A plant-hire firm needs a pillar-mounted balancing arm for lifting castings, gearboxes and moulds into machines. One worker raises the load by push button, then guides it in, out and round by hand. The load must stay where the worker leaves it, and so must the empty hook.

Hirers change every few weeks and are seldom trained. They try loads that are too heavy, keep a button pressed after the load has landed and run into every end stop. None of this may drop a load or disable the unit, and a power cut must leave the load hanging. Wear must be measurable between hires without dismantling the lift. Units stand under a roof, in dust and occasional splashes, and do up to 150 full lifts a day for ten years.

The product is middle-priced, and 200 a year are wanted. The maker is a steel fabricator with its own machine shop. It has no budget for press dies, and its mill can't clamp the largest plates, so their edges are finished by hand.

| Target | Value |
|---|---|
| Load | 500 kg at every radius |
| Hook radius | from 1.2 m or less to 2.5 m |
| Hook height | from 550 mm or less to 1,750 mm or more |
| Slewing | at least 300° |
| Lifting speed, full load | at least 5 m/min |
| Hand force in or out, full load | at most 50 N |
| Overload | refuses more than 625 kg, still lowers |
| Proof tests | 125% static, 110% moving |
| Highest point of the arm | 3.7 m |
| Swing behind the pillar | 1.0 m from its axis |
| Mass | at most 1,000 kg |
| Floor anchors (existing) | eight M24 on a 500 mm circle |
| Supply | 380 V, three-phase, 50 Hz |

## Design

**What the load does**

500 kg is 4.9 kN. At 2.51 m it tilts the pillar with 12.3 kN·m. I also allow for a load pushed at 0.5 m/s into an end stop: ½ × 500 × 0.5² = 63 J.

**Keeping the load level while it is pushed**

1. *A pantograph, not a jib with a trolley and chain hoist.* A hoist lets the load swing on its chain. In a pantograph the root A moves only up and down and a roller axle C only level, so the hook copies both movements. Pushing the load outward then needs no lifting work.

2. *Ratio 7.* The root stands 300 mm behind the pillar's axis, so full reach puts C 2,800 / 7 = 400 mm ahead of it. At ratio 5 that would be 560 mm, with a longer head. At ratio 9 the lift force would be 8 × 4.9 = 39 kN. The boom is 1,680 mm between A and the elbow, which peaks at about 3.3 m.

3. *Lift at A, not at C.* A takes 6 × 4.9 = 29.4 kN and C 7 × 4.9 = 34.3 kN, so the motor drives the smaller force. A moves 250 mm for 1,500 mm at the hook. The load pulls A upward, so the screw below the nut is in tension and can't buckle.

4. *Camber.* Crane and links bend under load, and the hook would roll outward down that slope. I make the lifting arm 15 mm longer than the ratio asks. With the hook low, the unloaded hook then climbs 15 × (0.993 − 0.751) = 3.6 mm from inner to outer radius. I estimate 33 N to move the full load; a test must confirm it.

5. *Two counterweights on levers that swing with the tie.* They balance the links, so that the empty hook stays too. One disc of double mass would twist the tie and load one rail more than the other. Each iron disc weighs about 75 kg and sits 555 mm behind C. At 720 mm it could be thinner, but would swing past 1.0 m. Its bolt has ±15 mm of trim.

**A lift that can't be dropped or forced**

6. *Trapezoidal screw, Tr 50 × 8.* A hydraulic cylinder drifts as its seals wear. A ball screw would need less power, but only the brake would hold it. At a thread friction of 0.10 this screw needs 29.4 kN × 23 mm × 0.160 = 108 N·m. It locks itself above a friction of about 0.054; below that the motor's spring brake holds the load. The weakest section, a 33.6 mm groove, sees 33 MPa from the load; the locknut's preload has still to be added.

7. *Reducer and motor.* Two spur stages, 22:86 and 22:68, give 12.08:1. Both have 135 mm centres, so motor and screw share one axis. At 1,420 rpm the hook moves 1,420 / 12.08 × 8 × 6 = 5.6 m/min. The motor gives 9.4 N·m of its rated 14.8 N·m.

8. *Three guards against misuse.* A load cell under the hook's bearing stops lifting at 590 kg, whatever the screw's friction: above the 550 kg of the moving test, below the 625 kg of the brief. Lowering stays possible. Dead stops stand 7 mm beyond the limit switches. Behind both, a slip hub on the layshaft passes 55 N·m, or 165 N·m at the screw. That is 45 kN at a friction of 0.10 and 67 kN at 0.05, and I size the screw's wheel and the nut's pins for 67 kN.

9. *Landing.* The root shaft sits in 45 mm slots. If the button stays pressed after landing, the nut runs on for 45 / 15.7 = 2.9 s before it pushes. The hook then presses on the load with up to 67 / 6 = 11 kN, enough to crush a hand, and only the slip hub limits it. Landing also slackens the sling, which would slip off an open hook, so the hook is bought with a spring-loaded latch.

10. *Two nuts.* The bronze lift nut bears about 4 MPa on its thread. An unloaded safety nut runs 3 mm above it and takes over if it strips. A feeler through the oiling hole reads the gap; both are renewed at 1.5 mm.

**Pillar, head and links**

11. *Pillar.* A 273 × 10 tube lets the hook sag 2.4 mm (12.3 kN·m × 1,159 mm / EI × 2,510 mm). A 219 × 10 tube would double that and steepen the slope the load rolls on. The worst anchor takes 4 × 12.3 / (8 × 0.5) = 12.3 kN.

12. *Slewing.* Two tapered roller bearings on a hollow C45 spindle do without a slewing ring and its machined flanges. Their middles are 165 mm apart, so at rated load each sees at most 12.3 / 0.165 = 75 kN. The 120 mm journal bends with 73 MPa. The supply cable rises through the spindle, so steel stops limit slewing to 345°.

13. *Head.* A welded S355 box with 12 mm walls holds hardened level rails and unhardened upright guides, all of C45. Shims behind them take up welding error. Polyurethane buffers with 15 mm of stroke end the reach; 63 J gives a peak of 2 × 63 / 0.015 = 8.4 kN, or 4.2 kN each.

14. *Links.* The boom is a box of 6 mm S355, 178 mm deep at the strut pin. The moment there is 4.9 kN × 1.44 m × cos 11.5° = 6.9 kN·m, or about 100 MPa of compression at the lower edge with the boss holes taken out; the pull along the boom relieves it. The tie, a 60 × 40 × 4 tube, takes up to 38 kN of thrust and buckles at about 165 kN. The 40 mm axle is the most stressed piece worked out here, at about 200 MPa under rated load. A button held after landing lifts it against its slots in the walls: 39 kN a side × 108 mm bends it with about 670 MPa, so step 1 below must rule that out.

15. *Pivots.* A link bearing takes up to 19.4 kN at rated load, and an estimated 41 kN when the load hits a slew stop. Its static rating is about 90 kN. All are one sealed spherical roller type, which tolerates welded links.

**Making 200 a year without press dies**

- Plates of head, boom and lifting arm: laser- or flame-cut, welded, with the seats finished afterwards. Exposed edges are broken by 0.3 mm, by hand on plates that the mill can't hold.
- Gear case, neck and counterweights: sand-cast iron, with drafted walls. Patterns pay at this volume.
- Covers: folded sheet.
- Gears: hobbed. The small ones are case-hardened, the large ones cut from quenched and tempered bar.
- Link pins and axle: plain 40 mm bar, centreless ground, with no steps.
- Bought: brake motor, slip hub, bearings, track rollers, hook, load cell and limiter, pendant, switchgear, seals.

**Wiring**

The supply runs from an inlet low on the pillar through the spindle to a breaker on the head. The breaker is reset from outside, and its mushroom button is a second stop. Contactors sit in a gasketed box. Only 36 V goes out along the arm, inside the tie, to limiter and pendant.

**Assembly and service**

1. Weld foot, column, disc and spindle; anchor and level them.
2. Build the reducer on the bench with screw, neck and nuts, and bolt it up into the head.
3. Lower the head onto the spindle, set the preload, and fit the motor from below.
4. Fit the rails and one guide, then boom, root shaft, the second guide, tie, rollers and axle.
5. Fit the switchgear, covers and levers, then the lifting arm, hook and counterweights.
6. Fill with oil, trim the balance, and set the limits and the limiter with a test weight.

The motor comes off downward with its pinion.

**Check against the brief**

- 500 kg at every radius, and proof tests: to be tested; the limiter, at 590 kg, lets the 550 kg of the moving test pass. It won't lift the 625 kg of the static test, so the last weights must be added on the raised hook.
- Radius: met, 1,008 mm to 2,510 mm at the worst heights.
- Hook height: met, 479 to 1,982 mm unloaded at the worst radii; I estimate up to 22 mm of sag.
- Slewing: met, 345°.
- Speed: met, 5.6 m/min at the motor's rated speed.
- Hand force, and load and empty hook staying put: to be tested.
- Overload: set to 590 kg; to be tested on each crane.
- Power cut: screw and brake hold the load; to be tested.
- Held button: missed until step 1 below is done, as the hook then presses on the landed load with up to 11 kN.
- End stops, without a dropped load or a disabled unit: to be tested.
- Highest point: met, about 3.3 m.
- Swing behind the pillar: met by the bare counterweights, about 0.9 m; to be measured again with their guard on.
- Mass: met by estimate, about 850 kg without the guard of step 2 below; to be weighed with it.
- Anchors: the foot fits, with eight 26 mm holes for M24 on a 500 mm circle. The buyer must say whether the existing anchors hold 15.4 kN each, the pull in the static test.
- Supply: met, motor and transformer are for 380 V, and 1,420 rpm is the motor's speed at 50 Hz.
- Ten years of lifts: about 3,300 running hours at 250 working days a year. I estimate 12,000 h for the screw's thrust bearing; nut wear is to be tested, and fatigue of the welded links and the axle to be worked out.
- Wear measurable without dismantling: met for the nuts, by feeler.
- Dust and splashes: to be tested.
- Price and 200 a year: not costed; shop hours per crane and the cost of bought parts must be added up before release.

Weak spots: the slew stops are bare steel, because 15° leaves no room for a lasting pad. The brief asks for only 300°, so up to 45° more could go to buffers; whether the blow calls for them must be settled by a sum before release. The counterweights sweep unguarded beside the head, so the 1.0 m circle must be marked.

Next steps. Two needs are missed. The model that follows has neither change yet, and both hold up its release:

1. Make lowering stop when anything holds the hook up. To be worked out: a switch that feels the root shaft leave the upper end of its slots, and a cable that follows the nut's 250 mm. With the hook empty, only 230 N holds the shaft up there; a test must show that the empty hook still lowers.
2. Enclose the counterweights' sweep in a guard inside the 1.0 m circle, with breaker and oiling hole still in reach. To be worked out: its shape and supports, as the discs pass head, gear case and column at heights from about 0.8 to 1.7 m, and its openings, which must not let a hand into the sweep.

design.py (build123d, millimetres) builds the pieces and their assembly, and ends with product, the parts list, where each made piece names the folder of its shop programs. Its other words: bodies: what moves as one, the first standing still; joins: how the copies of a body hold; joints: a tree, each at 0 in the pose drawn; stops: copies that meet at the end of a range; loops: pins that close a linkage; couples: gears, screws, belts and cables; followers: pushed along until they touch; cables: drawn only; order: each copy with the way it comes from, and how far; show: about six seconds of the product at work; stands: false if it is held, hung or bolted down; mounted: what a wall, door or bench holds; carries: the load of its use; yearly: how many are made in a year; spec: the ratings, loads, sizes and flows of such a product; drives: what moves each axis; tools: tool points with their payload. Part 1 of 4:

FILE: design.py
"""Pillar balance crane, 500 kg at 2.5 m: a screw lifts the root of a pantograph; reach and slew are by hand."""
import math
from functools import cache

from build123d import *


# ---- Pantograph: A boom root, B strut pin, C roller axle, D elbow, E tie pin, F hook pivot
RATIO, AB, BC = 7, 240, 250
CAMBER = 15  # the lifting arm is this much longer than the ratio asks: the hook climbs outward as the load bends the crane down, so the load stays where it is left
AD, CE, DF = RATIO * AB, (RATIO - 1) * AB, RATIO * BC + CAMBER
BOOM_ANGLE, ARM_ANGLE = 27.5, -79.5
SCREW_X = -300
FLOOR_Z, AXLE_H = 1210, 355  # top of the head's floor; most _H in the head are heights above it
LIFT_UP, LIFT_DOWN = 5, 245  # between the limit switches: 250 at the nut, 1500 at the hook
OVERRUN = 7  # from either limit switch to its dead stop
SET_DOWN = 45  # lost motion at A: the nut may run on for nearly 3 s after the hook has landed
AXLE_REAR, AXLE_FRONT = -115, 100  # hook radius about 995 to 2510
SLEW = 345
EDGE_BREAK = 0.3  # on the cut edges that lie open to the hand

# ---- Foot, column and spindle
FOOT_D, FOOT_T, FOOT_EDGE = 600, 25, 8
ANCHOR_PCD, ANCHOR_D, ANCHORS = 500, 26, 8  # for M24 anchors
LEVEL_PCD, LEVEL_M, LEVELS, LEVEL_TURN = 540, 16, 4, 22.5
DRAIN_D = 40
COLUMN_D, COLUMN_WALL, COLUMN_TOP = 273, 10, 1184
INLET_Z, INLET_M, FINE = 250, 25, 1.5  # supply inlet on the far side; pitch of all cable fittings
DISC_T, DISC_Z = 50, 1156  # the disc that holds the spindle
DISC_D = 252.8  # turned to the measured bore of its tube; the weld bridges what the tube is out of round
STOP_R0, STOP_R1, STOP_H, STOP_ROOT = 92, 119, 21, 1.5  # slew stop: a tooth on a wide foot, clear of the lower cup's way in
STOP_FOOT_T, STOP_FOOT_HALF, STOP_CORNER = 10, 45, (14, 30)  # the corners leave room for its weld inside the tube
LOW_TAPER, TOP_TAPER = (120, 180, 38, 29), (90, 140, 32, 24)  # 32024, 32018: bore, outside, width, cup
LOW_CORNER, SPINDLE_FILLET = 2.5, 2  # the lower cone's corner, and the ground fillet under it
SLEW_SEAL = (150, 180, 15)
LOW_CONE_H, TOP_CONE_H = 7, 175
SPINDLE_TAIL, SPINDLE_WAIST, SPINDLE_TOP_H, SPINDLE_BORE, SPINDLE_PITCH, SPINDLE_STEP = 62, 100, 230, 25, 2, 5

# ---- Head
FLOOR_T, FLOOR_HALF, FLOOR_HOLE = 20, 142, 196
FLOOR_SKIM, SKIM_X = 2, -155  # the neck's seat is faced after welding
REGISTER_H, CARRIAGE_WAY = 10, (110, 160, 20)  # the neck's register is blind: only the carriage's way goes through the floor
FLOOR_DRAINS = [(x, y) for x in (-135, 160) for y in (-100, 100)]  # they also hold the head on the mill
PLATE_T, WALL_Y = 12, 124  # WALL_Y: inner face of a side wall
REAR_X, FRONT_X, RIDGE_X = -380, 185, -60
WALL_H, FRONT_H, HEAD_HALF = 552, 430, 208
WALL_OUT = WALL_Y + PLATE_T
SLOT_W, SLOT_SPARE, COVER_SLOT_X = 54, 15, 148  # SLOT_SPARE: the stroke of the buffers
NOTCH_HALF, NOTCH_R, FRONT_NOTCH_H = 82, 15, 325
PARTITION_NOTCH_H, PARTITION_H = 240, 385
# Between rear wall and partition a welded roof shuts in screw, nuts and oil; it drains through the rear wall's notch.
BAY_H, BAY_T, BAY_PLAY = 178, 4, 2  # its top, its thickness, the room round each link plate
WIPER, WIPER_T, WIPER_GAP, WIPER_GRIP, WIPER_PITCH = (104, 44), 5, 4.2, 0.5, (88, 28)  # felt round each link plate
DECK_H, DECK_HALF, DECK_T = 120, 130, 20
HUB_D, HUB_H, HUB_SPIGOT, HUB_BORE, HUB_RELIEF = 210, 235, 10, 130, 162
HUB_CAP_D, HUB_CAP_T, HUB_CAP_PCD = 185, 8, 166
SHIM_T = 2  # behind each rail and guide a pack of 0 to 4 is made up to the width of the head as welded; drawn as one leaf
RAIL_X0, RAIL_X1, RAIL_W, RAIL_T, RAIL_LIP = -160, 150, 44, 45, 6
RAIL_SCREWS, RAIL_PINS, RAIL_PIN = (-125, -45, 35, 115), (-85, 75), (12, 40)
GUIDE_W, GUIDE_T, GUIDE_WEB, GUIDE_H0, GUIDE_PLAY = 105, 42, 16, 195, 0.6
GUIDE_BOLTS = [524 - 88 * k for k in range(4)]
GUIDE_PINS, GUIDE_PIN = (216, 392), (RAIL_PIN[0], 28)
BUFFER_D, BUFFER_L, FRONT_BUFFER_Y, REAR_BUFFER_Y = 40, 60, 184, 100
OIL_X, OIL_H, OIL_D = -342, 120, 24  # clear of the link plate: an oil can reaches the screw, and a feeler the nuts' wear gap
SHAFT_DOOR_D = 42  # shaft A goes in through the far wall
COVER_T, COVER_R, COVER_REAR, COVER_H0, COVER_RISE = 2, 2, -170, 2, 6
TOP_STANDOFFS = [(-110, 515), (160, 408)]
NEAR_STANDOFFS, FAR_STANDOFFS = [(-152, 305), (165, 305), *TOP_STANDOFFS], [(-140, 22), (165, 22), *TOP_STANDOFFS]
# The switchgear's box is welded on the near wall, under the axle's slot; its door lies flush with the cover, on a foam gasket.
BOX_H0, BOX_H1, RIM_T, DOOR_T, DOOR_GAP, GASKET_T = 8, 277, 16, 3, 2, 3
RIM_SCREW_XS, END_SCREW_HS = (10, 150), (40, 180)  # with the hook down the lever covers none of them
CABLE_H, CABLE_Y, GROMMET_D, GLAND_M, POWER_GLAND_M = 45, -88, 40, 16, 20  # cable ways
SUPPLY_X, MOTOR_CABLE_X, CONTROL_X, SWITCH_CABLE_XS = 110, -78, 148, (-138, -110)  # glands into the box
SOCKET_Y, SOCKET_H, SOCKET_D, SOCKET_PITCH = 30, 152, 36, 48
CLIP_Y, CLIP_H = -5, 248
PANEL_X0, PANEL_X1, PANEL_H0, PANEL_H1, PANEL_T = -146, 161, 68, 253, 4
PANEL_SCREWS = [(x, h) for x in (PANEL_X0 + 8, PANEL_X1 - 8) for h in (PANEL_H0 + 8, PANEL_H1 - 8)]
EARTH_AT, LUG_L, TIP_ROOM = (20, 40), 18, (6, 3)  # TIP_ROOM: a blind hole behind each screw of the switchgear
# Switchgear: x, height, width, length, depth
PHASE_RELAY, TRANSFORMER, TERMINALS = (122, 200, 23, 78, 62), (-92, 200, 76, 64, 62), (5, 110, 240, 42, 46)
MAIN_CONTACTOR, UP_CONTACTOR, DOWN_CONTACTOR = ((x, 200, 45, 58, 57) for x in (80, 28, -24))
# The breaker has a housing of its own on the far wall, ahead of the lever's sweep: it is switched and reset from outside.
BREAKER, BREAKER_AT, BREAKER_ENTRIES = (147, 93, 84), (125, 130), [(150, 175), (150, 85)]  # long, wide, deep; place; supply in and out
EAR = 6

# ---- Lift drive (heights above the floor of the shop)
SCREW_D, LEAD, THREAD_ROOT, FLANK = 50, 8, 41, 15  # Tr 50 x 8
SCREW_END, WHEEL_Z, THRUST_Z, RADIAL_Z, SEAL_Z, COLLAR_TOP, THREAD_Z0 = 778, 802, 855, 892, 920, 935, 947
WHEEL_SEAT, SEAT_RELIEF, LOCK_M, COLLAR_D, RELIEF_D = 40, 39, 36, 55, 40
THRUST, RADIAL, LAY_BEARING = (40, 90, 25.25, 17), (45, 75, 20, 15.5), (25, 52, 15)  # 31308, 32009, 6205
THRUST_CONE, THRUST_ANGLE, THRUST_ABUTMENT, RADIAL_ABUTMENT = 23, 29, 72, 68  # cone's width, contact angle, bores of the cups' shoulder
SCREW_SEAL, SLEW_LOCKNUT = (55, 75, 8), (TOP_TAPER[0], 120, 20.3)  # GUK 18
SCREW_LOCKNUT, LOCK_PIN_D, LOCK_PIN_Z = (LOCK_M, 55, 13, 20, 50, 7), 6.3, 785.5  # DIN 937: thread, flats, body, height, crown, slot
STOP_CAP_D, STOP_CAP_T, STOP_CAP_PCD, STOP_CAP_SCREWS = 70, 10, 22, 3
FAST_M, FAST_TEETH, SLOW_M, SLOW_TEETH, BACKLASH = 2.5, (22, 86), 3, (22, 68), 0.12  # 12.08 to 1
CENTRES = FAST_M * sum(FAST_TEETH) / 2
PINION_Z, PINION_W, LAY_WHEEL_W, LAY_HUB_L, LAY_SEAT = 741, 31, 26, 60, 30
CLUTCH_D, CLUTCH_SEAT, CLUTCH_M, CLUTCH_PACK, LINING_T, LAY_WEB = 88, 58, 56, 28, 3, 12  # the slip hub grips the lay wheel by its web
LAY_PINION_Z, LAY_PINION_W, WHEEL_W, LAY_TOP_Z = 800, 44, 40, 850
MOTOR_KEY, LAY_KEY, SCREW_KEY = (8, 7, 25), (8, 7, 40), (12, 8, 40)  # DIN 6885 A
KEY_DEPTH, HUB_KEY_DEPTH = {7: 4, 8: 5}, 3.3  # DIN 6885
MOTOR_Z, MOTOR_L, MOTOR_D, MOTOR_SHAFT, MOTOR_SHAFT_L = 712, 352, 212, 28, 60
MOTOR_TAIL = 332  # the shaft's tail is reached through the fan cowl, by a hand key or the anvil of a press
MOTOR_FLANGE, MOTOR_FLANGE_T, MOTOR_SPIGOT, MOTOR_PCD = 200, 12, 130, 165  # IEC FF165
LID_T, MOTOR_REGISTER, PINION_WAY = 25, 4, 64
MOTOR_RING, RING_GROOVE = (139, 3), (4, 2.3)  # O-ring: bore, cord; its groove: width, depth
SHOULDER, RELIEF = 3, 2  # behind the outer ring of a small bearing
CASE_Z, CASE_H, CASE_R, LOBE_L, LOBE_HALF, LOBE_R = MOTOR_Z + LID_T, 163, 150, 265, 130, 70
RIB_T, RIB_L = 24, 215
CONE_R = 138
CASE_WALL, CASE_CROWN, CASE_BOSS, SLEEVE_BOSS, LAY_BOSS = 11, 34, 13, 62, 38
# The gear case takes 8.5 litres of gear oil, to the middle of its sight glass: half way up the thrust bearing's rollers.
GLASS_X, GLASS_Z, GLASS_M = -140, 872, 20  # on the far side
VENT_Z, SLEEVE_BOSS_Z, OIL_WAY_D = 886, 892, 6  # vents under the case's boss let the oil rise inside the sleeve
CASE_SCREWS = [(x, s * y) for x, y in ((127, 46), (46, 127), (-62, 121), (-235, 100)) for s in (1, -1)]
CASE_DOWELS, DOWEL_FLOAT = [(95, 95), (95, -95)], 1  # in the case the second stands in a slot, with that room toward the first and away from it
ROOF_PLUGS, DRAIN_AT, PLUG_M, PLUG_SPOT = [(-205, 45), (-150, 88)], (-205, -45), 16, (26, 2)  # filler and breather
DRAFT_OUT, DRAFT_IN = 1, 1.5
NECK_Z, NECK_R, NECK_BORE, NECK_FLOOR, NECK_HOLE = 975, 103, 176, 18, 90
FLARE_Z, FLARE_R, FLARE_T, NECK_SPIGOT_H = 1108, 40, 14, REGISTER_H - 1
NECK_PCD, NECK_SCREWS, M8_SINK = 144, 6, 17.92
FLARE_SCREWS = [(s * x, y) for s in (-1, 1) for x, y in ((105, -50), (116, 0), (105, 50))]  # behind and before the shut bay
CUP_Z, CUP_ANGLE = 1064, 215
# With the hook down, 3.2 litres of oil are pumped in at the cup until they run from the level plug, 1130 high.
# The nut dips in whenever the hook passes 950; with the hook at the top, the carriage lifts the oil to 1187, under the neck's rim.
LEVEL_AT, NECK_PLUG_ANGLE = 15, 135  # up the flare; on the far side
NECK_PLUG_THREAD, NECK_PLUG_PITCH, NECK_PLUG_WAY = (10, 12), 1, 40
# That oil drains from its lowest place, just over the screw's seal: through the sleeve, a groove round it, and a web of the gear case.
WELL_Z, WELL_ANGLE, WELL_GROOVE, WELL_WEB, WELL_BOSS_R = 933, 120, (8, 2), 24, 126  # on the far side
SLEEVE_D, SLEEVE_Z, SLEEVE_FLANGE, SLEEVE_FLANGE_T, SLEEVE_WELL = 100, 863, 120, 6, 78
SLEEVE_RING, SLEEVE_RING_ZS = (95, 3), (962, 912)  # O-rings: bore, cord; over and under that groove
# The rings enter the case's bore from above, by a lead-in; the bore is relieved between two such ramps, so that the lower ring passes the drain untouched.
RAMP_L, RAMP_ANGLE, WELL_RELIEF = 4, 15, 11  # the ramps are polished and their edges rounded by hand (ISO 3601-2)
NUT_D, NUT_L, NUT_FLANGE, NUT_FLANGE_T, NUT_PCD = 72, 120, 104, 15, 88
NUT_BORE, NUT_ROOT, NUT_BACKLASH = 43, 50.6, 0.3  # a thread 3.8 deep
NUT_MOUTH = 52  # both nuts are countersunk past the thread's root, so that it ends without a feather edge
SAFETY_D, SAFETY_L, SAFETY_NOTCH, WEAR_GAP = 96, 32, 14, 3  # both nuts are renewed when half of the gap is gone
CARRIER_X, CARRIER_Y, CARRIER_T = 90, 116, 64
LINK_L, LINK_W, LINK_SLOT, NUT_PIN_D, NUT_PIN_NECK, NUT_PIN_IN = 423, 72, 40.2, 32, 28, 18
LINK_SCREWS = [(x, z) for x in (-18, 18) for z in (22, -22)]
TRIP_L, TRIP_T, TRIP_RAMP, TRIP_PITCH, TRIP_SINK = 60, 10, 10, 16, (8, 4.5)
SWITCH_HS, SWITCH_PRESS, SWITCH_STAND = (150, 205), 2, 10  # under and over the bay's roof; each screws 4 in or out and is locked by its nut

# ---- Linkage (outlines: along the link, across it)
PIN_D, LINK_BEARING, ROLLER = 40, (40, 80, 28), (40, 80, 32)  # sealed 22208, NUTR40
BOSS_D, BOSS_L, BOSS_BORE, SEAM = 96, 71, 70, 0.1  # SEAM: the gap of a welded seat
SPACER_D, RING_L, COLLAR_L, AXLE_COLLAR_L, END_PLAY = 50, 2.5, 22.5, 12.5, 0.2
SPACER_FLANGE, SPACER_FLANGE_T = BOSS_BORE - 1, 5  # it centres a bearing spacer in its boss until the pin is in
LINK_T, BEND_R, BOOM_HALF = 6, 16, 30
BOOM_TOP = [(30, 44), (100, 58), (AB, 116), (1320, 130), (AD - 90, 78), (AD - 30, 44)]
BOOM_BOTTOM = [(30, -44), (AB, -62), (AD - 30, -44)]
EYE_R, EYE_BLEND = 56, 20  # the boom's sides wrap the bosses at A and D and are welded all round them
STRUT_T, STRUT_TOP_R, STRUT_END_R = 30, 85, 55
STRUT_HOLES, TOOLING_D = [(135, 0), (180, 0)], 8.5  # they hold the strut on the mill
STRUT_CAP_D, PIN_CAP_D, CAP_T, CAP_SINK = 72, 50, 8, 22.4
TIE_H, TIE_W, TIE_WALL, TIE_R, TIE_END, TIE_GLANDS = 60, 40, 4, 8, 40, (300, 1265)
CROSS_S, CROSS_W, CROSS_T = 380, 60, 35
LEVER_Y, LEVER_HALF, LEVER_KNEE, LEVER_TIP, LEVER_TIP_HALF, LEVER_BUSH = 220, 75, 45, 412, 22, 46
WEIGHT_S, WEIGHT_D, WEIGHT_T, WEIGHT_EDGE, WEIGHT_HOLE = 555, 410, 110, 5, 24  # one disc on each side
WEIGHT_RECESS = (45, 155, 57)  # from radius, to radius, deep: sized to balance the links
WEIGHT_DROP, WEIGHT_TRIM = 7, 15  # the discs sit under the lever's axis, as the boom's mass lies over its own, and are trimmed in a slot
CHEEK_T, ARM_TOP, ARM_FRONT, ARM_SEAM = 8, -85, 56, 770
ARM_BROW = 66  # the front stands further out at the elbow, clear of the boom's eye
ARM_BACK = [(400, -110), (560, -76), (ARM_SEAM, -ARM_FRONT)]
CHEEK_CORNERS = [((ARM_TOP, ARM_BROW), 30), ((ARM_TOP, -91), 45), ((300, -129), 200)]
BACK_L, ARM_GLAND_AT = 210, 40  # the back is closed only below the tie's sweep
SHANK_S0, SHANK_S1, SHANK_HALF0, SHANK_HALF1 = 720, 1690, ARM_FRONT - LINK_T - SEAM, 28
TONGUE_L = 200  # the shank's sides run on up inside the cheeks
# The load limiter sits high on the far cheek, and the hand pendant hangs from it on 1100 of lead with a steel strain wire.
# With the hook at the top the buttons hang 1400 to 1700 high and 1100 from the load line; with it down they hang over the load or beside it.
LIMITER, LIMITER_AT, LIMITER_NOSE, LEAD_EYE_AT = (100, 70, 36), (440, -25), 22, (525, -62)  # long, wide, deep; place; the lead's gland
LIMITER_ENTRIES = [(LIMITER_AT[0] + s, LIMITER_AT[1]) for s in (25, -25)]  # control cable and load cell come in from behind
STATION_S, STATION_N = 900, -8  # with the hook down it is parked by its magnet on the arm's far side
STATION_L, STATION_W, STATION_T, STATION_SLEEVE, MAGNET = 122, 42, 30, 25, (32, 7, 6, 8)  # magnet: across, high, stud, its length
TIP_FRONT, TIP_R, TIP_POINT, TIP_BEND = 46, 8, -262, (-190, -35)
TIP_SIDE = [(-35, 17), (35, 17), (52, 36), (52, 62), (30, 80), (-75, 82), (-190, 18)]
HEAD_X, HEAD_LOW, HEAD_HIGH, PIVOT_D, PIVOT_M = 52, 24, 14, 16, 12  # crosshead
HOOK_BEARING, HOOK_POCKET, HOOK_SEAT = (20, 35, 10), 5, 235  # 51104
LOAD_CELL, CELL_RIM, CELL_WAY = (20.5, 42, 17), 2, 8  # a ring under that bearing: bore, outside, high; the way of its lead
HOOK_NUT, SPLIT_PIN_D, SPLIT_PIN_H = (20, 30, 16, 22, 28, 4.5), 4, 18.5  # DIN 935; the pin's height over its foot
HOOK_PATH = [(0, -135, 10.5), (-2, -158, 11), (-16, -175, 11.5), (-31, -191, 13), (-35, -209, 14), (-28, -231, 13),
             (-8, -245, 11), (15, -243, 10), (32, -227, 8.5), (39, -203, 7), (44, -176, 5)]  # x, z, radius
HOOK_LATCH, LATCH_W = [(5, -140), (33.5, -182), (36, -180), (8, -138)], 14  # x, z: from the neck to the inside of the point

# On the diameter: a tight ring of a link or lay bearing; of the screw's bearings; a slew cup, pin, bush or the pinion; a keyed wheel or slew cone; a rubber bush
TIGHT, FIRM, HEAVY, SLIP, SQUEEZE = 0.012, 0.025, 0.04, 0.03, 0.6

# ---- Threads: pitch, clearance hole
PITCH = {4: 0.7, 5: 0.8, 6: 1, 8: 1.25, 10: 1.5, 12: 1.75, 16: 2, 20: 2.5}
CLEAR = {4: 4.5, 5: 5.5, 6: 6.6, 8: 9, 10: 11, 12: 13.5, 16: 17.5, 20: 22}
TAP_DRILL = {4: 3.3, 5: 4.2, 6: 5, 8: 6.8, 10: 8.5, 12: 10.2, 16: 14, 20: 17.5}
# Blind threads: size, depth
HUB_THREAD, RAIL_THREAD, STOP_CAP_THREAD, FLARE_THREAD, NECK_THREAD, LID_THREAD = (6, 15), (12, 22), (8, 18), (12, 25), (8, 16), (8, 18)
NUT_THREAD, LINK_THREAD, TRIP_THREAD, PIN_THREAD, AXLE_THREAD, CROSS_THREAD, PIVOT_THREAD = (8, 13), (8, 16), (4, 8), (10, 20), (16, 31), (16, 29), (PIVOT_M, 16)
MOTOR_THREAD, DOOR_THREAD, LID_DOWEL = (10, 14), (6, 14), (8, 15)


def tan(degrees):
    return math.tan(math.radians(degrees))


def way(degrees):
    """The unit vector that rises at that angle in the plane of the linkage."""
    return Vector(math.cos(math.radians(degrees)), 0, math.sin(math.radians(degrees)))


def ring_of(pcd, count, start=0):
    return [(pcd / 2 * way(a).X, pcd / 2 * way(a).Z) for a in (start + 360 * k / count for k in range(count))]


def housing_screws(length, width):
    """The screw holes in the foot of a breaker's or limiter's housing."""
    return [(a * (length / 2 + EAR), b * (width / 2 - 8)) for a in (1, -1) for b in (1, -1)]


# ---- Sizes that follow
LINK_SEAT, LAY_TOP_SEAT, THRUST_SEAT, RADIAL_SEAT = LINK_BEARING[1] - TIGHT, LAY_BEARING[1] - TIGHT, THRUST[1] - FIRM, RADIAL[1] - FIRM
LOW_JOURNAL, LOW_SEAT, TOP_SEAT = LOW_TAPER[0] - SLIP, LOW_TAPER[1] - HEAVY, TOP_TAPER[1] - HEAVY
A = Vector(SCREW_X, 0, FLOOR_Z + AXLE_H - (way(BOOM_ANGLE) * AB + way(ARM_ANGLE) * BC).Z)
B, D = A + way(BOOM_ANGLE) * AB, A + way(BOOM_ANGLE) * AD
C, E, F = B + way(ARM_ANGLE) * BC, D + way(ARM_ANGLE) * BC, D + way(ARM_ANGLE) * DF
ROOT_H = round(A.Z - FLOOR_Z)
FORK_Y = BOSS_L / 2 + RING_L  # inner face of struts, cheeks and tip
LINK_Y = (CARRIER_Y + PLATE_T) / 2  # middle of a link plate
ROLLER_Y = FORK_Y + LINK_BEARING[2] + AXLE_COLLAR_L
SLEEVE_L = LEVER_Y - ROLLER_Y - ROLLER[2] - END_PLAY
RAIL_H = AXLE_H - ROLLER[1] / 2 - RAIL_T
WALL_BOLTS = [(SCREW_X, h) for h in GUIDE_BOLTS] + [(x, RAIL_H + RAIL_T / 2) for x in RAIL_SCREWS]
WALL_PINS = [(x, RAIL_H + RAIL_T / 2) for x in RAIL_PINS] + [(SCREW_X, h) for h in GUIDE_PINS]
BOX_X, BOX_H = (COVER_REAR + FRONT_X) / 2, (BOX_H0 + BOX_H1) / 2  # its middle
BOX_L, BOX_W, BOX_DEPTH = FRONT_X - COVER_REAR, BOX_H1 - BOX_H0, HEAD_HALF - WALL_OUT - DOOR_T - DOOR_GAP
RIM_HS, END_XS = (BOX_H0 + RIM_T / 2, BOX_H1 - RIM_T / 2), (COVER_REAR + RIM_T / 2, FRONT_X - RIM_T / 2)
DOOR_SCREWS = [(x, h) for x in RIM_SCREW_XS for h in RIM_HS] + [(x, h) for x in END_XS for h in END_SCREW_HS]
POWER_ENTRIES, SIGNAL_ENTRIES = ([(x, CABLE_H) for x in xs] for xs in ((SUPPLY_X, MOTOR_CABLE_X), (*SWITCH_CABLE_XS, CONTROL_X)))
WIPER_SCREWS = [(a * WIPER_PITCH[0] / 2, b * WIPER_PITCH[1] / 2) for a in (1, -1) for b in (1, -1)]
BAY_SCREWS = [(x, s * LINK_Y + y) for s in (-1, 1) for x, y in WIPER_SCREWS]
TRACK_Y = WALL_Y - SHIM_T  # the backs of rails and guides
RAIL_LIP_W = TRACK_Y - ROLLER_Y - ROLLER[2] + 0.5
NECK_H = FLOOR_Z - FLOOR_T + FLOOR_SKIM - NECK_Z
LAY_WHEEL_H, LAY_WEB_H = (PINION_Z - CASE_Z + (PINION_W - width) / 2 for width in (LAY_WHEEL_W, LAY_WEB))  # over the gear lid
PARTITION_X = AXLE_REAR - ROLLER[1] / 2 - BUFFER_L  # its front face
SWITCH_HOLES = list(zip((-LINK_Y, LINK_Y), SWITCH_HS))
NUT_SINK = (NUT_MOUTH - NUT_BORE) / 2
CARRIER_Z = A.Z - LINK_L - CARRIER_T / 2
NUT_Z = CARRIER_Z + CARRIER_T
SAFETY_Z = NUT_Z + NUT_FLANGE_T + WEAR_GAP
THREAD_Z1 = round(SAFETY_Z) + SAFETY_L + LIFT_UP + OVERRUN
TRIP_UP = SWITCH_HS[0] - ROOT_H - LIFT_UP - (TRIP_L / 2 - TRIP_RAMP)  # from A to the middle of each trip block
TRIP_DOWN = SWITCH_HS[1] - ROOT_H + LIFT_DOWN + (TRIP_L / 2 - TRIP_RAMP)
SHANK_TILT = math.degrees(math.atan2(SHANK_HALF0 - SHANK_HALF1, SHANK_S1 - SHANK_S0))
FRONT_TILT = math.degrees(math.atan2(ARM_BROW - ARM_FRONT, SHANK_S0 - ARM_TOP))
FRONT_END = (ARM_SEAM, ARM_FRONT - (ARM_SEAM - SHANK_S0) * tan(FRONT_TILT))
BACK_TILT = math.degrees(math.atan2(ARM_BACK[2][1] - ARM_BACK[1][1], ARM_BACK[2][0] - ARM_BACK[1][0]))
CELL_Z = HEAD_HIGH - HOOK_POCKET - LOAD_CELL[2]  # the floor of the crosshead's pocket
COVER_DEPTH = HEAD_HALF - WALL_OUT - 0.5
COVER_TOP = [(FRONT_X - 0.5, FRONT_H + 4), (RIDGE_X, WALL_H + COVER_RISE), (COVER_REAR, WALL_H + COVER_RISE)]
NEAR_RIMS, FAR_RIMS = [*COVER_TOP, (COVER_REAR, BOX_H1 + 1)], [*COVER_TOP, (COVER_REAR, COVER_H0), (FRONT_X - 0.5, COVER_H0)]
SWITCHGEAR = [PHASE_RELAY, MAIN_CONTACTOR, UP_CONTACTOR, DOWN_CONTACTOR, TRANSFORMER, TERMINALS]
BREAKER_SCREWS = [(BREAKER_AT[0] + x, BREAKER_AT[1] + h) for h, x in housing_screws(*BREAKER[:2])]
LIMITER_SCREWS = [(LIMITER_AT[0] + s, LIMITER_AT[1] + t) for s, t in housing_screws(*LIMITER[:2])]
GEAR_SCREWS = [(x, h + s * (length / 2 + EAR)) for x, h, _, length, _ in SWITCHGEAR for s in (1, -1)]
SOCKET_SCREWS = [(SOCKET_Y + a * SOCKET_PITCH / 2, SOCKET_H + b * SOCKET_PITCH / 2) for a in (1, -1) for b in (1, -1)]
BOTTOM = (Align.CENTER, Align.CENTER, Align.MIN)
TOP = (Align.CENTER, Align.CENTER, Align.MAX)


# ---- Sketches and cutters that many pieces share
def half_section(points, rounds=()):
    """(radius, z) corners on the XZ plane; rounds: (corner number, fillet radius)."""
    with BuildSketch(Plane.XZ) as section:
        Polygon(*points, align=None)
        for k, radius in rounds:
            fillet(section.vertices().sort_by_distance((*points[k], 0))[0], radius)
    return section.sketch


def tube_section(bore, outside, z0, z1, edge):
    a, b = bore / 2, outside / 2
    return half_section([(a + edge, z0), (b - edge, z0), (b, z0 + edge), (b, z1 - edge),
                         (b - edge, z1), (a + edge, z1), (a, z1 - edge), (a, z0 + edge)])


def pilot_depth(m, depth):
    return depth + math.ceil(3 * PITCH[m])


@cache
def tapped(m, depth):
    """A blind thread down -Z with its pilot hole."""
    r, deep = TAP_DRILL[m] / 2, pilot_depth(m, depth)
    with BuildPart() as hole:
        revolve(half_section([(0, 0), (m / 2, 0), (m / 2, -depth), (r, -depth), (r, -deep), (0, -deep - r / tan(59))]))
    return hole.part


@cache
def drilled(d, depth):
    with BuildPart() as hole:
        revolve(half_section([(0, 0), (d / 2, 0), (d / 2, -depth), (0, -depth - d / 2 / tan(59))]))
    return hole.part


def facing(point, direction):
    """A place whose +Z looks along the direction."""
    return Location(Plane(origin=point, z_dir=direction))


def holes(points, d):
    """Through holes in the sketch that is open."""
    with Locations(*points):
        Circle(d / 2, mode=Mode.SUBTRACT)


def break_outline(plate):
    """Breaks the outline of the plate that is open, on both of its faces."""
    levels = plate.faces().filter_by(Plane.XY).group_by(Axis.Z)
    chamfer([edge for face in levels[0] + levels[-1] for edge in face.outer_wire().edges()], EDGE_BREAK)


def break_rims(sheet, thickness):
    """Breaks the cut edges of the folded sheet that is open, all but its round holes and the short inner corners where its folds end."""
    skins = sheet.faces().filter_by(lambda face: 2 * face.area > (thickness + 0.1) * face.outer_wire().length)
    rims = [edge for face in skins for edge in face.edges() if not edge.is_closed]
    chamfer([edge for edge in rims if rims.count(edge) == 1 and edge.length > 2 * thickness], EDGE_BREAK)


def notch(bottom):
    """The opening in a cross wall that the links swing through."""
    with Locations((0, bottom)):
        RectangleRounded(2 * NOTCH_HALF, WALL_H, NOTCH_R, align=(Align.CENTER, Align.MIN), mode=Mode.SUBTRACT)


def panel_outline(corners):
    (x0, h0), (x1, h1) = corners
    with Locations((x0, h0)):
        RectangleRounded(x1 - x0, h1 - h0, 4, align=Align.MIN)


def axle_slot(front):
    rear = AXLE_REAR - SLOT_SPARE
    with Locations(((rear + front) / 2, AXLE_H)):
        SlotCenterToCenter(front - rear, SLOT_W, mode=Mode.SUBTRACT)


def offset_line(points, distance):
    """An open polyline moved to its left."""
    corners = [Vector(*p) for p in points]
    normals = [Vector(0, 0, 1).cross(b - a).normalized() for a, b in zip(corners, corners[1:])]
    pairs = zip([normals[0], *normals], [*normals, normals[-1]])
    return [p + (m + n) * (distance / (1 + m.dot(n))) for p, (m, n) in zip(corners, pairs)]


def strip_line(edge, side):
    """Middle line of a flange of the boom: flush inside the sides' edge, and ending where its inner corner meets the boss at A and at D."""
    line, inner = offset_line(edge, side * LINK_T / 2), offset_line(edge, side * LINK_T)
    for end, before, pin in ((0, 1, Vector(0, 0)), (-1, -2, Vector(AD, 0))):
        along, to_pin = (line[end] - line[before]).normalized(), pin - inner[end]
        ahead = to_pin.dot(along)
        line[end] += along * (ahead - math.sqrt((BOSS_D / 2 + SEAM) ** 2 - to_pin.length ** 2 + ahead ** 2))
    return line


def strip_section(line):
    with BuildSketch() as section:
        with BuildLine():
            FilletPolyline(*line, radius=BEND_R + LINK_T / 2)
        trace(line_width=LINK_T)
    return section.sketch


def gear_section(module, teeth):
    """Involute teeth of 20 degrees, the first on +X."""
    pitch, alpha = module * teeth / 2, math.radians(20)
    base, tip, root = pitch * math.cos(alpha), pitch + module, pitch - 1.25 * module

    def flank(r, side, turn):
        pressure = math.acos(min(base / r, 1))
        half = (math.pi * module / 2 - BACKLASH) / (2 * pitch) + math.tan(alpha) - alpha - math.tan(pressure) + pressure
        return r * math.cos(turn + side * half), r * math.sin(turn + side * half)

    start, step = max(base, root), 2 * math.pi / teeth
    radii = [start + (tip - start) * (k / 5) ** 1.5 for k in range(6)]
    edges = []
    for turn in (k * step for k in range(teeth)):
        edges += [Edge.make_spline([Vector(*flank(r, side, turn)) for r in radii]) for side in (-1, 1)]
        edges.append(Edge.make_three_point_arc(flank(tip, -1, turn), flank(tip, 0, turn), flank(tip, 1, turn)))
        edges.append(Edge.make_three_point_arc(flank(root, 1, turn), flank(root, 0, turn + step / 2), flank(root, -1, turn + step)))
        if root < base:
            edges += [Edge.make_line(flank(root, side, turn), flank(base, side, turn)) for side in (-1, 1)]
    return Face(Wire(edges))


def hub_keyway(bore, key):
    Box(bore / 2 + HUB_KEY_DEPTH, key[0], 200, align=(Align.MIN, Align.CENTER, Align.CENTER), mode=Mode.SUBTRACT)


def plug_hole(depth):
    """The thread of a neck plug, and the oil way behind it."""
    Cylinder(NECK_PLUG_THREAD[0] / 2, 2 * NECK_PLUG_THREAD[1], mode=Mode.SUBTRACT)
    Cylinder((NECK_PLUG_THREAD[0] - NECK_PLUG_PITCH) / 2, depth, align=TOP, mode=Mode.SUBTRACT)


def key_seat(d, key, z):
    """The keyseat in a shaft along Z, on its +X side."""
    with BuildSketch(Plane((d / 2 - KEY_DEPTH[key[1]], 0, z), (0, 0, 1), (1, 0, 0))) as seat:
        SlotOverall(key[2], key[0])
    return seat.sketch


def thread_groove(r0, w0, r1, w1):
    """One right-hand turn of a trapezoidal groove that starts on +X at z = 0."""
    with BuildPart() as groove:
        with BuildLine() as path:
            Helix(LEAD, LEAD, r0)
        sweep(half_section([(r0, -w0 / 2), (r1, -w1 / 2), (r1, w1 / 2), (r0, w0 / 2)]), path.line, is_frenet=True)
    return groove.part


def screw_gap(r):
    """Width of the screw's groove at that radius."""
    return LEAD / 2 + 2 * (r - (SCREW_D - LEAD / 2) / 2) * tan(FLANK)


def nut_gap(r):
    return LEAD - screw_gap(r) + NUT_BACKLASH


def nut_start(z, low):
    """Where the groove of a nut whose origin is at that height crosses +X, a turn or two under its lower end."""
    return low - 2 * LEAD + (THREAD_Z0 - round(z) - low) % LEAD


def nut_thread(z, low, high):
    inner, root = NUT_BORE / 2 - 0.5, NUT_ROOT / 2
    with Locations(*[(0, 0, h) for h in range(nut_start(z, low), high + LEAD // 2, LEAD)]):
        add(thread_groove(inner, nut_gap(inner), root, nut_gap(root)), mode=Mode.SUBTRACT)


# ---- Foot, column and spindle
def make_foot():
    with BuildPart() as foot:
        Cylinder(FOOT_D / 2, FOOT_T, align=BOTTOM)
        chamfer(foot.edges().sort_by(Axis.Z)[-1], FOOT_EDGE)
        chamfer(foot.edges().sort_by(Axis.Z)[0], EDGE_BREAK)
        Hole(DRAIN_D / 2)
        with Locations((0, 0, FOOT_T)), PolarLocations(ANCHOR_PCD / 2, ANCHORS):
            CounterSinkHole(ANCHOR_D / 2, ANCHOR_D / 2 + EDGE_BREAK, counter_sink_angle=90)
        with PolarLocations(LEVEL_PCD / 2, LEVELS, LEVEL_TURN):
            Hole(LEVEL_M / 2)
    return foot.part


def make_column():
    with BuildPart() as column:
        with BuildSketch():
            Circle(COLUMN_D / 2)
            holes([(0, 0)], COLUMN_D - 2 * COLUMN_WALL)
        extrude(amount=COLUMN_TOP - FOOT_T)
        with Locations(facing((0, COLUMN_D / 2, INLET_Z - FOOT_T), (0, 1, 0))):
            Cylinder(INLET_M / 2, 4 * COLUMN_WALL, mode=Mode.SUBTRACT)
    return column.part


def make_column_disc():
    with BuildPart() as disc:
        revolve(tube_section(LOW_TAPER[0] + 2 * SEAM, DISC_D, 0, DISC_T, 1))
    return disc.part


def stop_flank(side):
    """Inner and outer end of a flank of the slew stop's tooth."""
    return [(r, side * r * tan((360 - SLEW) / 4)) for r in (STOP_R0, STOP_R1)]


def make_stop_block():
    """About the slew axis. The flanks are radial, so that the two teeth meet face to face; teeth and 6 mm fillet welds bear 10 kN m."""
    with BuildPart() as block:
        with BuildSketch():
            half = [(STOP_R0, STOP_FOOT_HALF), (STOP_R1 - STOP_CORNER[0], STOP_FOOT_HALF), (STOP_R1, STOP_FOOT_HALF - STOP_CORNER[1])]
            Polygon(*[(x, -y) for x, y in half], *reversed(half), align=None)
        extrude(amount=STOP_FOOT_T)
        with BuildSketch():
            Polygon(*stop_flank(-1), *reversed(stop_flank(1)), align=None)
        extrude(amount=STOP_H)
        roots = block.edges().filter_by_position(Axis.Z, STOP_FOOT_T - 1, STOP_FOOT_T + 1).filter_by(lambda e: STOP_R0 + 1 < e.center().X < STOP_R1 - 1)
        fillet(roots.sort_by_distance(((STOP_R0 + STOP_R1) / 2, 0, STOP_FOOT_T))[:2], STOP_ROOT)
    return block.part


def spindle_section():
    """Origin: the underside of the seal collar. 12 kN m bends the lower journal with 71 MPa; above it the shaft tapers as the moment falls."""
    up = FLOOR_Z - DISC_Z
    low, top, collar, waist, bore = LOW_JOURNAL / 2, TOP_TAPER[0] / 2, SLEW_SEAL[0] / 2, SPINDLE_WAIST / 2, SPINDLE_BORE / 2
    shoulder, seat, thread, end = up + LOW_CONE_H, up + TOP_CONE_H - SPINDLE_STEP, up + TOP_CONE_H + TOP_TAPER[2], up + SPINDLE_TOP_H
    return half_section([
        (bore, -SPINDLE_TAIL), (low - 2, -SPINDLE_TAIL), (low, 2 - SPINDLE_TAIL), (low, 0), (collar - 1, 0), (collar, 1),
        (collar, shoulder - 2), (collar - 1, shoulder), (low, shoulder), (low, shoulder + 40),
        (waist, seat - 1), (waist - 1, seat), (top, seat), (top, thread - 4), (top - 1.5, thread - 4), (top - 1.5, thread),
        (top, thread), (top, end - 1.5), (top - 1.5, end), (bore, end)], [(3, 1), (8, SPINDLE_FILLET)])


def make_spindle():
    with BuildPart() as spindle:
        revolve(spindle_section())
    return spindle.part


# ---- Head
def make_head_floor():
    nose = FRONT_X + PLATE_T
    with BuildPart() as floor:
        with BuildSketch() as outline:
            with Locations(((REAR_X + nose) / 2, 0)):
                Rectangle(nose - REAR_X, 2 * FLOOR_HALF)
            Circle(nose - 2)
            with Locations((SCREW_X, 0)):
                Circle(FLOOR_HALF - 2)
            fillet(outline.vertices().filter_by(lambda v: REAR_X + 1 < v.X < nose - 1), 20)
            fillet(outline.vertices().filter_by(lambda v: v.X < REAR_X + 1 and abs(v.Y) < FLOOR_HALF - 1), 8)
            holes([(0, 0)], FLOOR_HOLE + 2 * SEAM)
            with Locations((SCREW_X, 0)):
                RectangleRounded(*CARRIAGE_WAY, mode=Mode.SUBTRACT)
            holes([(SCREW_X + x, y) for x, y in FLARE_SCREWS], CLEAR[12])
            holes(FLOOR_DRAINS, TOOLING_D)
        extrude(amount=FLOOR_T)
        break_outline(floor)
        with Locations((SKIM_X, 0)):
            Box(3 * FLOOR_HALF, 3 * FLOOR_HALF, FLOOR_SKIM, align=(Align.MAX, Align.CENTER, Align.MIN), mode=Mode.SUBTRACT)
        seat = floor.faces().filter_by(Plane.XY).sort_by(Axis.Z)[1]
        chamfer(seat.outer_wire().edges().sort_by(Axis.X)[:-1], EDGE_BREAK)
        with Locations((SCREW_X, 0)):
            Cylinder(FLOOR_HOLE / 2, FLOOR_SKIM + REGISTER_H, align=BOTTOM, mode=Mode.SUBTRACT)
    return floor.part


def wall_sketch():
    with BuildSketch() as wall:
        Polygon((REAR_X, 0), (FRONT_X, 0), (FRONT_X, FRONT_H), (RIDGE_X, WALL_H), (REAR_X, WALL_H), align=None)
        axle_slot(AXLE_FRONT + SLOT_SPARE)
        holes(WALL_BOLTS, CLEAR[12])
        holes(WALL_PINS, RAIL_PIN[0])
    return wall.sketch


def make_near_wall():
    with BuildPart() as wall:
        with BuildSketch():
            add(wall_sketch())
            holes([(OIL_X, OIL_H)], OIL_D)
            holes(POWER_ENTRIES, POWER_GLAND_M)
            holes(SIGNAL_ENTRIES, GLAND_M)
            holes([*NEAR_STANDOFFS, *PANEL_SCREWS, EARTH_AT], 6)
        extrude(amount=PLATE_T)
        break_outline(wall)
        with Locations(*[(x, h, PLATE_T) for x, h in GEAR_SCREWS]):
            add(drilled(*TIP_ROOM), mode=Mode.SUBTRACT)
    return wall.part


def make_far_wall():
    with BuildPart() as wall:
        with BuildSketch():
            add(wall_sketch())
            holes([(SCREW_X, ROOT_H)], SHAFT_DOOR_D)
            holes(FAR_STANDOFFS, 6)
            holes(BREAKER_ENTRIES, POWER_GLAND_M)
            holes(BREAKER_SCREWS, 4)
        extrude(amount=PLATE_T)
        break_outline(wall)
        with Locations((SCREW_X, ROOT_H)):
            Cone(SHAFT_DOOR_D / 2 + EDGE_BREAK, SHAFT_DOOR_D / 2, EDGE_BREAK, align=BOTTOM, mode=Mode.SUBTRACT)
    return wall.part


def make_rear_wall():
    with BuildPart() as wall:
        with BuildSketch():
            Rectangle(2 * WALL_Y, WALL_H, align=(Align.CENTER, Align.MIN))
            notch(BAY_H)
            holes([(CABLE_Y, CABLE_H)], POWER_GLAND_M)
        extrude(amount=PLATE_T)
        break_outline(wall)
    return wall.part


def make_partition():
    with BuildPart() as wall:
        with BuildSketch():
            Rectangle(2 * WALL_Y, PARTITION_H, align=(Align.CENTER, Align.MIN))
            notch(PARTITION_NOTCH_H)
            holes(SWITCH_HOLES, 12)
            holes([(s * REAR_BUFFER_Y, AXLE_H) for s in (1, -1)], 10)
            holes([(CABLE_Y, CABLE_H)], POWER_GLAND_M)
        extrude(amount=PLATE_T)
    return wall.part


def make_front_wall():
    with BuildPart() as wall:
        with BuildSketch() as outline:
            Rectangle(2 * HEAD_HALF, FRONT_H, align=(Align.CENTER, Align.MIN))
            fillet(outline.vertices(), 4)
            notch(FRONT_NOTCH_H)
            holes([(s * FRONT_BUFFER_Y, AXLE_H) for s in (1, -1)], 10)
            holes([(SOCKET_Y, SOCKET_H)], SOCKET_D + 1)
            holes(SOCKET_SCREWS, 4)
            holes([(CLIP_Y, CLIP_H)], 5)
        extrude(amount=PLATE_T)
        break_outline(wall)
    return wall.part


def make_bay_roof():
    """About the screw's axis."""
    rear, front = REAR_X + PLATE_T - SCREW_X, PARTITION_X - PLATE_T - SCREW_X
    with BuildPart() as roof:
        with BuildSketch():
            with Locations((rear, 0)):
                Rectangle(front - rear, 2 * WALL_Y, align=(Align.MIN, Align.CENTER))
            with Locations((0, -LINK_Y), (0, LINK_Y)):
                RectangleRounded(LINK_W + 2 * BAY_PLAY, PLATE_T + 2 * BAY_PLAY, BAY_PLAY, mode=Mode.SUBTRACT)
            holes(BAY_SCREWS, 4)
        extrude(amount=BAY_T)
    return roof.part


def wiper_ring(play, thickness):
    """A frame with that play round a link plate."""
    with BuildPart() as frame:
        with BuildSketch():
            RectangleRounded(*WIPER, 6)
            Rectangle(LINK_W + 2 * play, PLATE_T + 2 * play, mode=Mode.SUBTRACT)
            holes(WIPER_SCREWS, CLEAR[4])
        extrude(amount=thickness)
    return frame.part


def make_wiper():
    return wiper_ring(-WIPER_GRIP, WIPER_T)


def make_wiper_plate():
    return wiper_ring(BAY_PLAY, COVER_T)


def box_bar(length, places):
    """A side of the switchgear's box, lying flat about its middle: welded to the wall at y = 0, tapped for the door in its other edge."""
    with BuildPart() as bar:
        Box(length, BOX_DEPTH, RIM_T, align=(Align.CENTER, Align.MIN, Align.MIN))
        with Locations(*[facing((x, BOX_DEPTH, RIM_T / 2), (0, 1, 0)) for x in places]):
            add(tapped(*DOOR_THREAD), mode=Mode.SUBTRACT)
    return bar.part


def make_box_rim():
    return box_bar(BOX_L, [x - BOX_X for x in RIM_SCREW_XS])


def make_box_end():
    return box_bar(BOX_W - 2 * RIM_T, [h - BOX_H for h in END_SCREW_HS])


def make_deck():
    with BuildPart() as deck:
        with BuildSketch():
            Rectangle(2 * DECK_HALF, 2 * WALL_Y)
            holes([(0, 0)], HUB_D + 2 * SEAM)
        extrude(amount=DECK_T)
    return deck.part


def make_hub():
    low, top, out, spigot = LOW_SEAT / 2, TOP_SEAT / 2, HUB_D / 2, FLOOR_HOLE / 2
    shoulder = LOW_CONE_H + LOW_TAPER[2]
    with BuildPart() as hub:
        revolve(half_section([
            (low + 1, -HUB_SPIGOT), (spigot - 1, -HUB_SPIGOT), (spigot, 1 - HUB_SPIGOT), (spigot, 0), (out, 0), (out, HUB_H - 1),
            (out - 1, HUB_H), (top + 1, HUB_H), (top, HUB_H - 1), (top, TOP_CONE_H), (HUB_BORE / 2, TOP_CONE_H),
            (HUB_BORE / 2, shoulder + 10), (HUB_RELIEF / 2, shoulder + 10), (HUB_RELIEF / 2, shoulder), (low, shoulder), (low, 1 - HUB_SPIGOT)]))
        with Locations((0, 0, HUB_H)), PolarLocations(HUB_CAP_PCD / 2, 4, 45):
            add(tapped(*HUB_THREAD), mode=Mode.SUBTRACT)
    return hub.part


def make_hub_cap():
    out, spigot, bore = HUB_CAP_D / 2, TOP_TAPER[1] / 2 - 0.1, GROMMET_D / 2
    with BuildPart() as cap:
        revolve(half_section([(bore, -3), (spigot - 1, -3), (spigot, -2), (spigot, 0), (out, 0), (out, HUB_CAP_T - 1),
                              (out - 1, HUB_CAP_T), (bore + 0.5, HUB_CAP_T), (bore, HUB_CAP_T - 0.5)]))
        with PolarLocations(HUB_CAP_PCD / 2, 4, 45):
            Hole(CLEAR[6] / 2)
    return cap.part

def make_rail():
    """Along X about its middle, the face for the wall at y = 0. The lip guides the roller."""
    middle, lip = (RAIL_X0 + RAIL_X1) / 2, RAIL_LIP_W
    with BuildPart() as rail:
        with BuildSketch(Plane.YZ):
            Polygon((0, 0), (RAIL_W, 0), (RAIL_W, RAIL_T), (lip, RAIL_T), (lip, RAIL_T + RAIL_LIP), (0, RAIL_T + RAIL_LIP), align=None)
        extrude(amount=(RAIL_X1 - RAIL_X0) / 2, both=True)
        with Locations(*[facing((x - middle, 0, RAIL_T / 2), (0, -1, 0)) for x in RAIL_SCREWS]):
            add(tapped(*RAIL_THREAD), mode=Mode.SUBTRACT)
        with Locations(*[facing((x - middle, 0, RAIL_T / 2), (0, -1, 0)) for x in RAIL_PINS]):
            Hole(RAIL_PIN[0] / 2)
    return rail.part


def make_guide():
    """Along X, its back at z = 0."""
    with BuildPart() as guide:
        Box(WALL_H - GUIDE_H0, GUIDE_W, GUIDE_T, align=(Align.MIN, Align.CENTER, Align.MIN))
        with Locations((0, 0, GUIDE_WEB)):
            Box(2 * WALL_H, ROLLER[1] + GUIDE_PLAY, GUIDE_T, align=BOTTOM, mode=Mode.SUBTRACT)
        levels, end = guide.faces().filter_by(Plane.XY).group_by(Axis.Z), guide.faces().sort_by(Axis.X)[-1]
        chamfer(list(dict.fromkeys(edge for face in [*levels[0], *levels[-1], end] for edge in face.edges())), EDGE_BREAK)
        with Locations(*[(h - GUIDE_H0, 0) for h in GUIDE_BOLTS]):
            Hole(6)
        with Locations(*[(h - GUIDE_H0, 0) for h in GUIDE_PINS]):
            Hole(GUIDE_PIN[0] / 2)
    return guide.part


def shim(length, width, places):
    """Along X from its end, with holes for screws and pins at those places."""
    with BuildPart() as leaf:
        Box(length, width, SHIM_T, align=(Align.MIN, Align.CENTER, Align.MIN))
        with Locations(*[(x, 0) for x in places]):
            Hole(CLEAR[12] / 2)
    return leaf.part


def make_rail_shim():
    return shim(RAIL_X1 - RAIL_X0, RAIL_T, [x - RAIL_X0 for x in RAIL_SCREWS + RAIL_PINS])


def make_guide_shim():
    return shim(WALL_H - GUIDE_H0, GUIDE_W, [h - GUIDE_H0 for h in (*GUIDE_BOLTS, *GUIDE_PINS)])


def cover_folds(rims):
    """The flat face of a side cover with rims along that line, and start and end of each fold."""
    line, front = offset_line(rims, COVER_R + COVER_T), rims[0][0]
    line[0] += (line[1] - line[0]) * ((front - line[0].X) / (line[1].X - line[0].X))
    runs = [(a, b, (b - a).normalized()) for a, b in zip(line, line[1:])]
    return line + [Vector(front, line[-1].Y)] * (line[-1].X < 0), [(a + u * 3, b - u * 3) for a, b, u in runs]


def cover_tray(rims, standoffs):
    """Its outer face at z = 0, the rims folded up."""
    line, folds = cover_folds(rims)
    outer = COVER_R + COVER_T
    with BuildPart() as cover:
        with BuildSketch():
            Polygon(*line, align=None)
            axle_slot(COVER_SLOT_X)
            holes(standoffs, CLEAR[6])
        extrude(amount=COVER_T)
        for a, b in folds:
            run = b - a
            with BuildSketch(Plane(b, run.cross(Vector(0, 0, 1)), -run)):
                with Locations((0, outer)):
                    Circle(outer)
                    Circle(COVER_R, mode=Mode.SUBTRACT)
                    Rectangle(outer, outer, align=(Align.MIN, Align.MAX), mode=Mode.INTERSECT)
                with Locations((COVER_R, outer)):
                    Rectangle(COVER_T, COVER_DEPTH - outer, align=Align.MIN)
            extrude(amount=run.length)
    return cover.part


def make_far_cover():
    with BuildPart() as cover:
        add(cover_tray(FAR_RIMS, FAR_STANDOFFS))
        with BuildSketch():
            with Locations(BREAKER_AT):
                RectangleRounded(BREAKER[1] + 4, BREAKER[0] + 4, 10)
        extrude(amount=COVER_T, mode=Mode.SUBTRACT)
        break_rims(cover, COVER_T)
    return cover.part


def make_near_cover():
    with BuildPart() as cover:
        add(mirror(cover_tray(NEAR_RIMS, NEAR_STANDOFFS), Plane.XY, mode=Mode.PRIVATE))
        break_rims(cover, COVER_T)
    return cover.part


def make_panel_door():
    with BuildPart() as door:
        with BuildSketch():
            panel_outline(((COVER_REAR, COVER_H0), (FRONT_X - 0.5, BOX_H1)))
            holes(DOOR_SCREWS, CLEAR[6])
        extrude(amount=DOOR_T)
        break_outline(door)
    return door.part


def make_door_gasket():
    with BuildPart() as gasket:
        with BuildSketch():
            panel_outline(((COVER_REAR, BOX_H0), (FRONT_X - 0.5, BOX_H1)))
            with Locations((BOX_X, BOX_H)):
                RectangleRounded(BOX_L - 2 * RIM_T, BOX_W - 2 * RIM_T, 4, mode=Mode.SUBTRACT)
            holes(DOOR_SCREWS, CLEAR[6])
        extrude(amount=GASKET_T)
    return gasket.part


def make_panel():
    with BuildPart() as panel:
        with BuildSketch():
            panel_outline(((PANEL_X0, PANEL_H0), (PANEL_X1, PANEL_H1)))
            holes(PANEL_SCREWS, CLEAR[6])
            holes(GEAR_SCREWS, 4)
        extrude(amount=PANEL_T)
    return panel.part


# ---- Lift drive
def case_outline(inset, z, bosses=0):
    """The round gear case with the layshaft's lobe; inside it, the bosses for screws and dowels."""
    with BuildSketch(Plane.XY.offset(z)) as outline:
        with Locations((-LOBE_L / 2 + 40, 0)):
            RectangleRounded(LOBE_L + 80 - 2 * inset, 2 * (LOBE_HALF - inset), LOBE_R - inset)
        split(bisect_by=Plane.YZ, keep=Keep.BOTTOM)
        Circle(CASE_R - inset)
        if bosses:
            holes(CASE_SCREWS + CASE_DOWELS, 2 * bosses)
        fillet([v for v in outline.vertices() if sharp(outline, v)], 6 if bosses else 30 + inset)
    return outline.sketch


def sharp(sketch, vertex):
    """Do two edges meet at an angle there?"""
    p = Vector(vertex)
    first, second = [e.tangent_at(0 if (e @ 0 - p).length < 1e-4 else 1) for e in sketch.edges() if min((e @ k - p).length for k in (0, 1)) < 1e-4]
    return abs(first.dot(second)) < 0.999


def case_room(stock=0):
    """The cast inside of the gear case, with that stock on the faces that are milled."""
    roof, top, lay = CASE_H - CASE_WALL - 1, NECK_Z - CASE_Z, LAY_TOP_Z - CASE_Z - stock
    lean, under, crown, socket = roof * tan(DRAFT_IN), stock * tan(DRAFT_IN), top - CASE_CROWN, SLEEVE_BOSS_Z - CASE_Z
    with BuildPart() as room:
        loft([case_outline(CASE_WALL - under, -stock, CASE_BOSS - under), case_outline(CASE_WALL + lean, roof, CASE_BOSS + lean)], ruled=True)
        fillet(room.edges().group_by(Axis.Z)[-1], 4)
        revolve(half_section([(0, roof - 10), (116, roof - 10), (116, roof + 10), (94, crown), (0, crown)], [(2, 10), (3, 8)]))
        revolve(half_section([(0, socket), (SLEEVE_BOSS - 2, socket), (SLEEVE_BOSS, crown), (SLEEVE_BOSS + 8, crown), (SLEEVE_BOSS + 8, top), (0, top)],
                             [(1, 4), (2, 3)]), mode=Mode.SUBTRACT)
        boss = half_section([(0, lay), (LAY_BOSS, lay), (LAY_BOSS, roof + 0.2), (LAY_BOSS + 6, roof + 0.2), (LAY_BOSS + 6, top), (0, top)], [(2, 5)])
        revolve(Pos(-CENTRES, 0) * boss, Axis((-CENTRES, 0, 0), (0, 0, 1)), mode=Mode.SUBTRACT)
        with BuildSketch(Plane.YZ.rotated((0, 0, WELL_ANGLE))) as web:
            with Locations((0, WELL_Z - CASE_Z - WELL_WEB / 2)):
                Trapezoid(WELL_WEB + 2, WELL_WEB, 88, rotation=180, align=(Align.CENTER, Align.MAX))
            fillet(web.vertices().group_by(Axis.Y)[0], 8)
        extrude(amount=WELL_BOSS_R, mode=Mode.SUBTRACT)
        fillet(room.edges(Select.NEW), 2.5)
    return room.part


def case_outside(stock=0):
    top = NECK_Z - CASE_Z
    with BuildPart() as case:
        loft([case_outline(-stock * tan(DRAFT_OUT), -stock), case_outline(CASE_H * tan(DRAFT_OUT), CASE_H)], ruled=True)
        fillet(case.edges().group_by(Axis.Z)[-1], 6)
        revolve(half_section([(0, CASE_H - 5), (CONE_R + 2, CASE_H - 5), (CONE_R + 2, CASE_H), (CONE_R - 4, CASE_H), (NECK_R, top),
                              (NECK_R - 0.01 - stock * (CONE_R - 4 - NECK_R) / (top - CASE_H), top + stock), (0, top + stock)], [(3, 8)]))
        with BuildSketch(Plane.YZ.offset(-RIB_L)) as section:
            with Locations((0, CASE_H - 8)):
                Trapezoid(RIB_T + 4, top - CASE_H + 5, 88, align=(Align.CENTER, Align.MIN))
                Rectangle(RIB_T + 20, 7.8, align=(Align.CENTER, Align.MIN))
            fillet(section.vertices().group_by(Axis.Y)[1].sort_by_distance((0, CASE_H, 0))[:2], 5)
        rib = extrude(amount=RIB_L - NECK_R + 20, mode=Mode.PRIVATE)
        add(split(rib, Plane((-NECK_R, 0, top - 3), z_dir=(CASE_H - top + 3, 0, RIB_L - NECK_R)), keep=Keep.BOTTOM, mode=Mode.PRIVATE))
        with BuildSketch(Plane.XY.offset(CASE_H).rotated((0, 0, WELL_ANGLE))):
            with Locations((WELL_BOSS_R, 0)):
                RectangleRounded(WELL_BOSS_R - NECK_R + 10, WELL_WEB + 4, 5, align=(Align.MAX, Align.CENTER))
        extrude(amount=WELL_Z + WELL_WEB / 2 - CASE_Z - CASE_H, taper=DRAFT_OUT)
    return case.part


def case_ports():
    """The places of the well's drain plug and of the sight glass, each square to the case's outside."""
    well, glass, lean = WELL_Z - CASE_Z, GLASS_Z - CASE_Z, tan(DRAFT_OUT)
    return (Rot(0, 0, WELL_ANGLE) * facing((WELL_BOSS_R - (well - CASE_H) * lean, 0, well), (1, 0, 0)),
            facing((GLASS_X, LOBE_HALF - glass * lean, glass), (0, 1, lean)))


def bore_ramps():
    """(radius, z) of the wide and the narrow end of each ramp in the sleeve's bore, from the top down."""
    bore, wide, well = SLEEVE_D / 2, SLEEVE_D / 2 + RAMP_L * tan(RAMP_ANGLE), WELL_Z - CASE_Z
    return [[(wide, z), (bore, z + side * RAMP_L)] for z, side in ((NECK_Z - CASE_Z, -1), (well + WELL_RELIEF / 2, 1), (well - WELL_RELIEF / 2, -1))]


def dowel_slot():
    with BuildSketch() as slot:
        with Locations(CASE_DOWELS[1]):
            SlotCenterToCenter(2 * DOWEL_FLOAT, LID_DOWEL[0], rotation=90)
    return slot.sketch
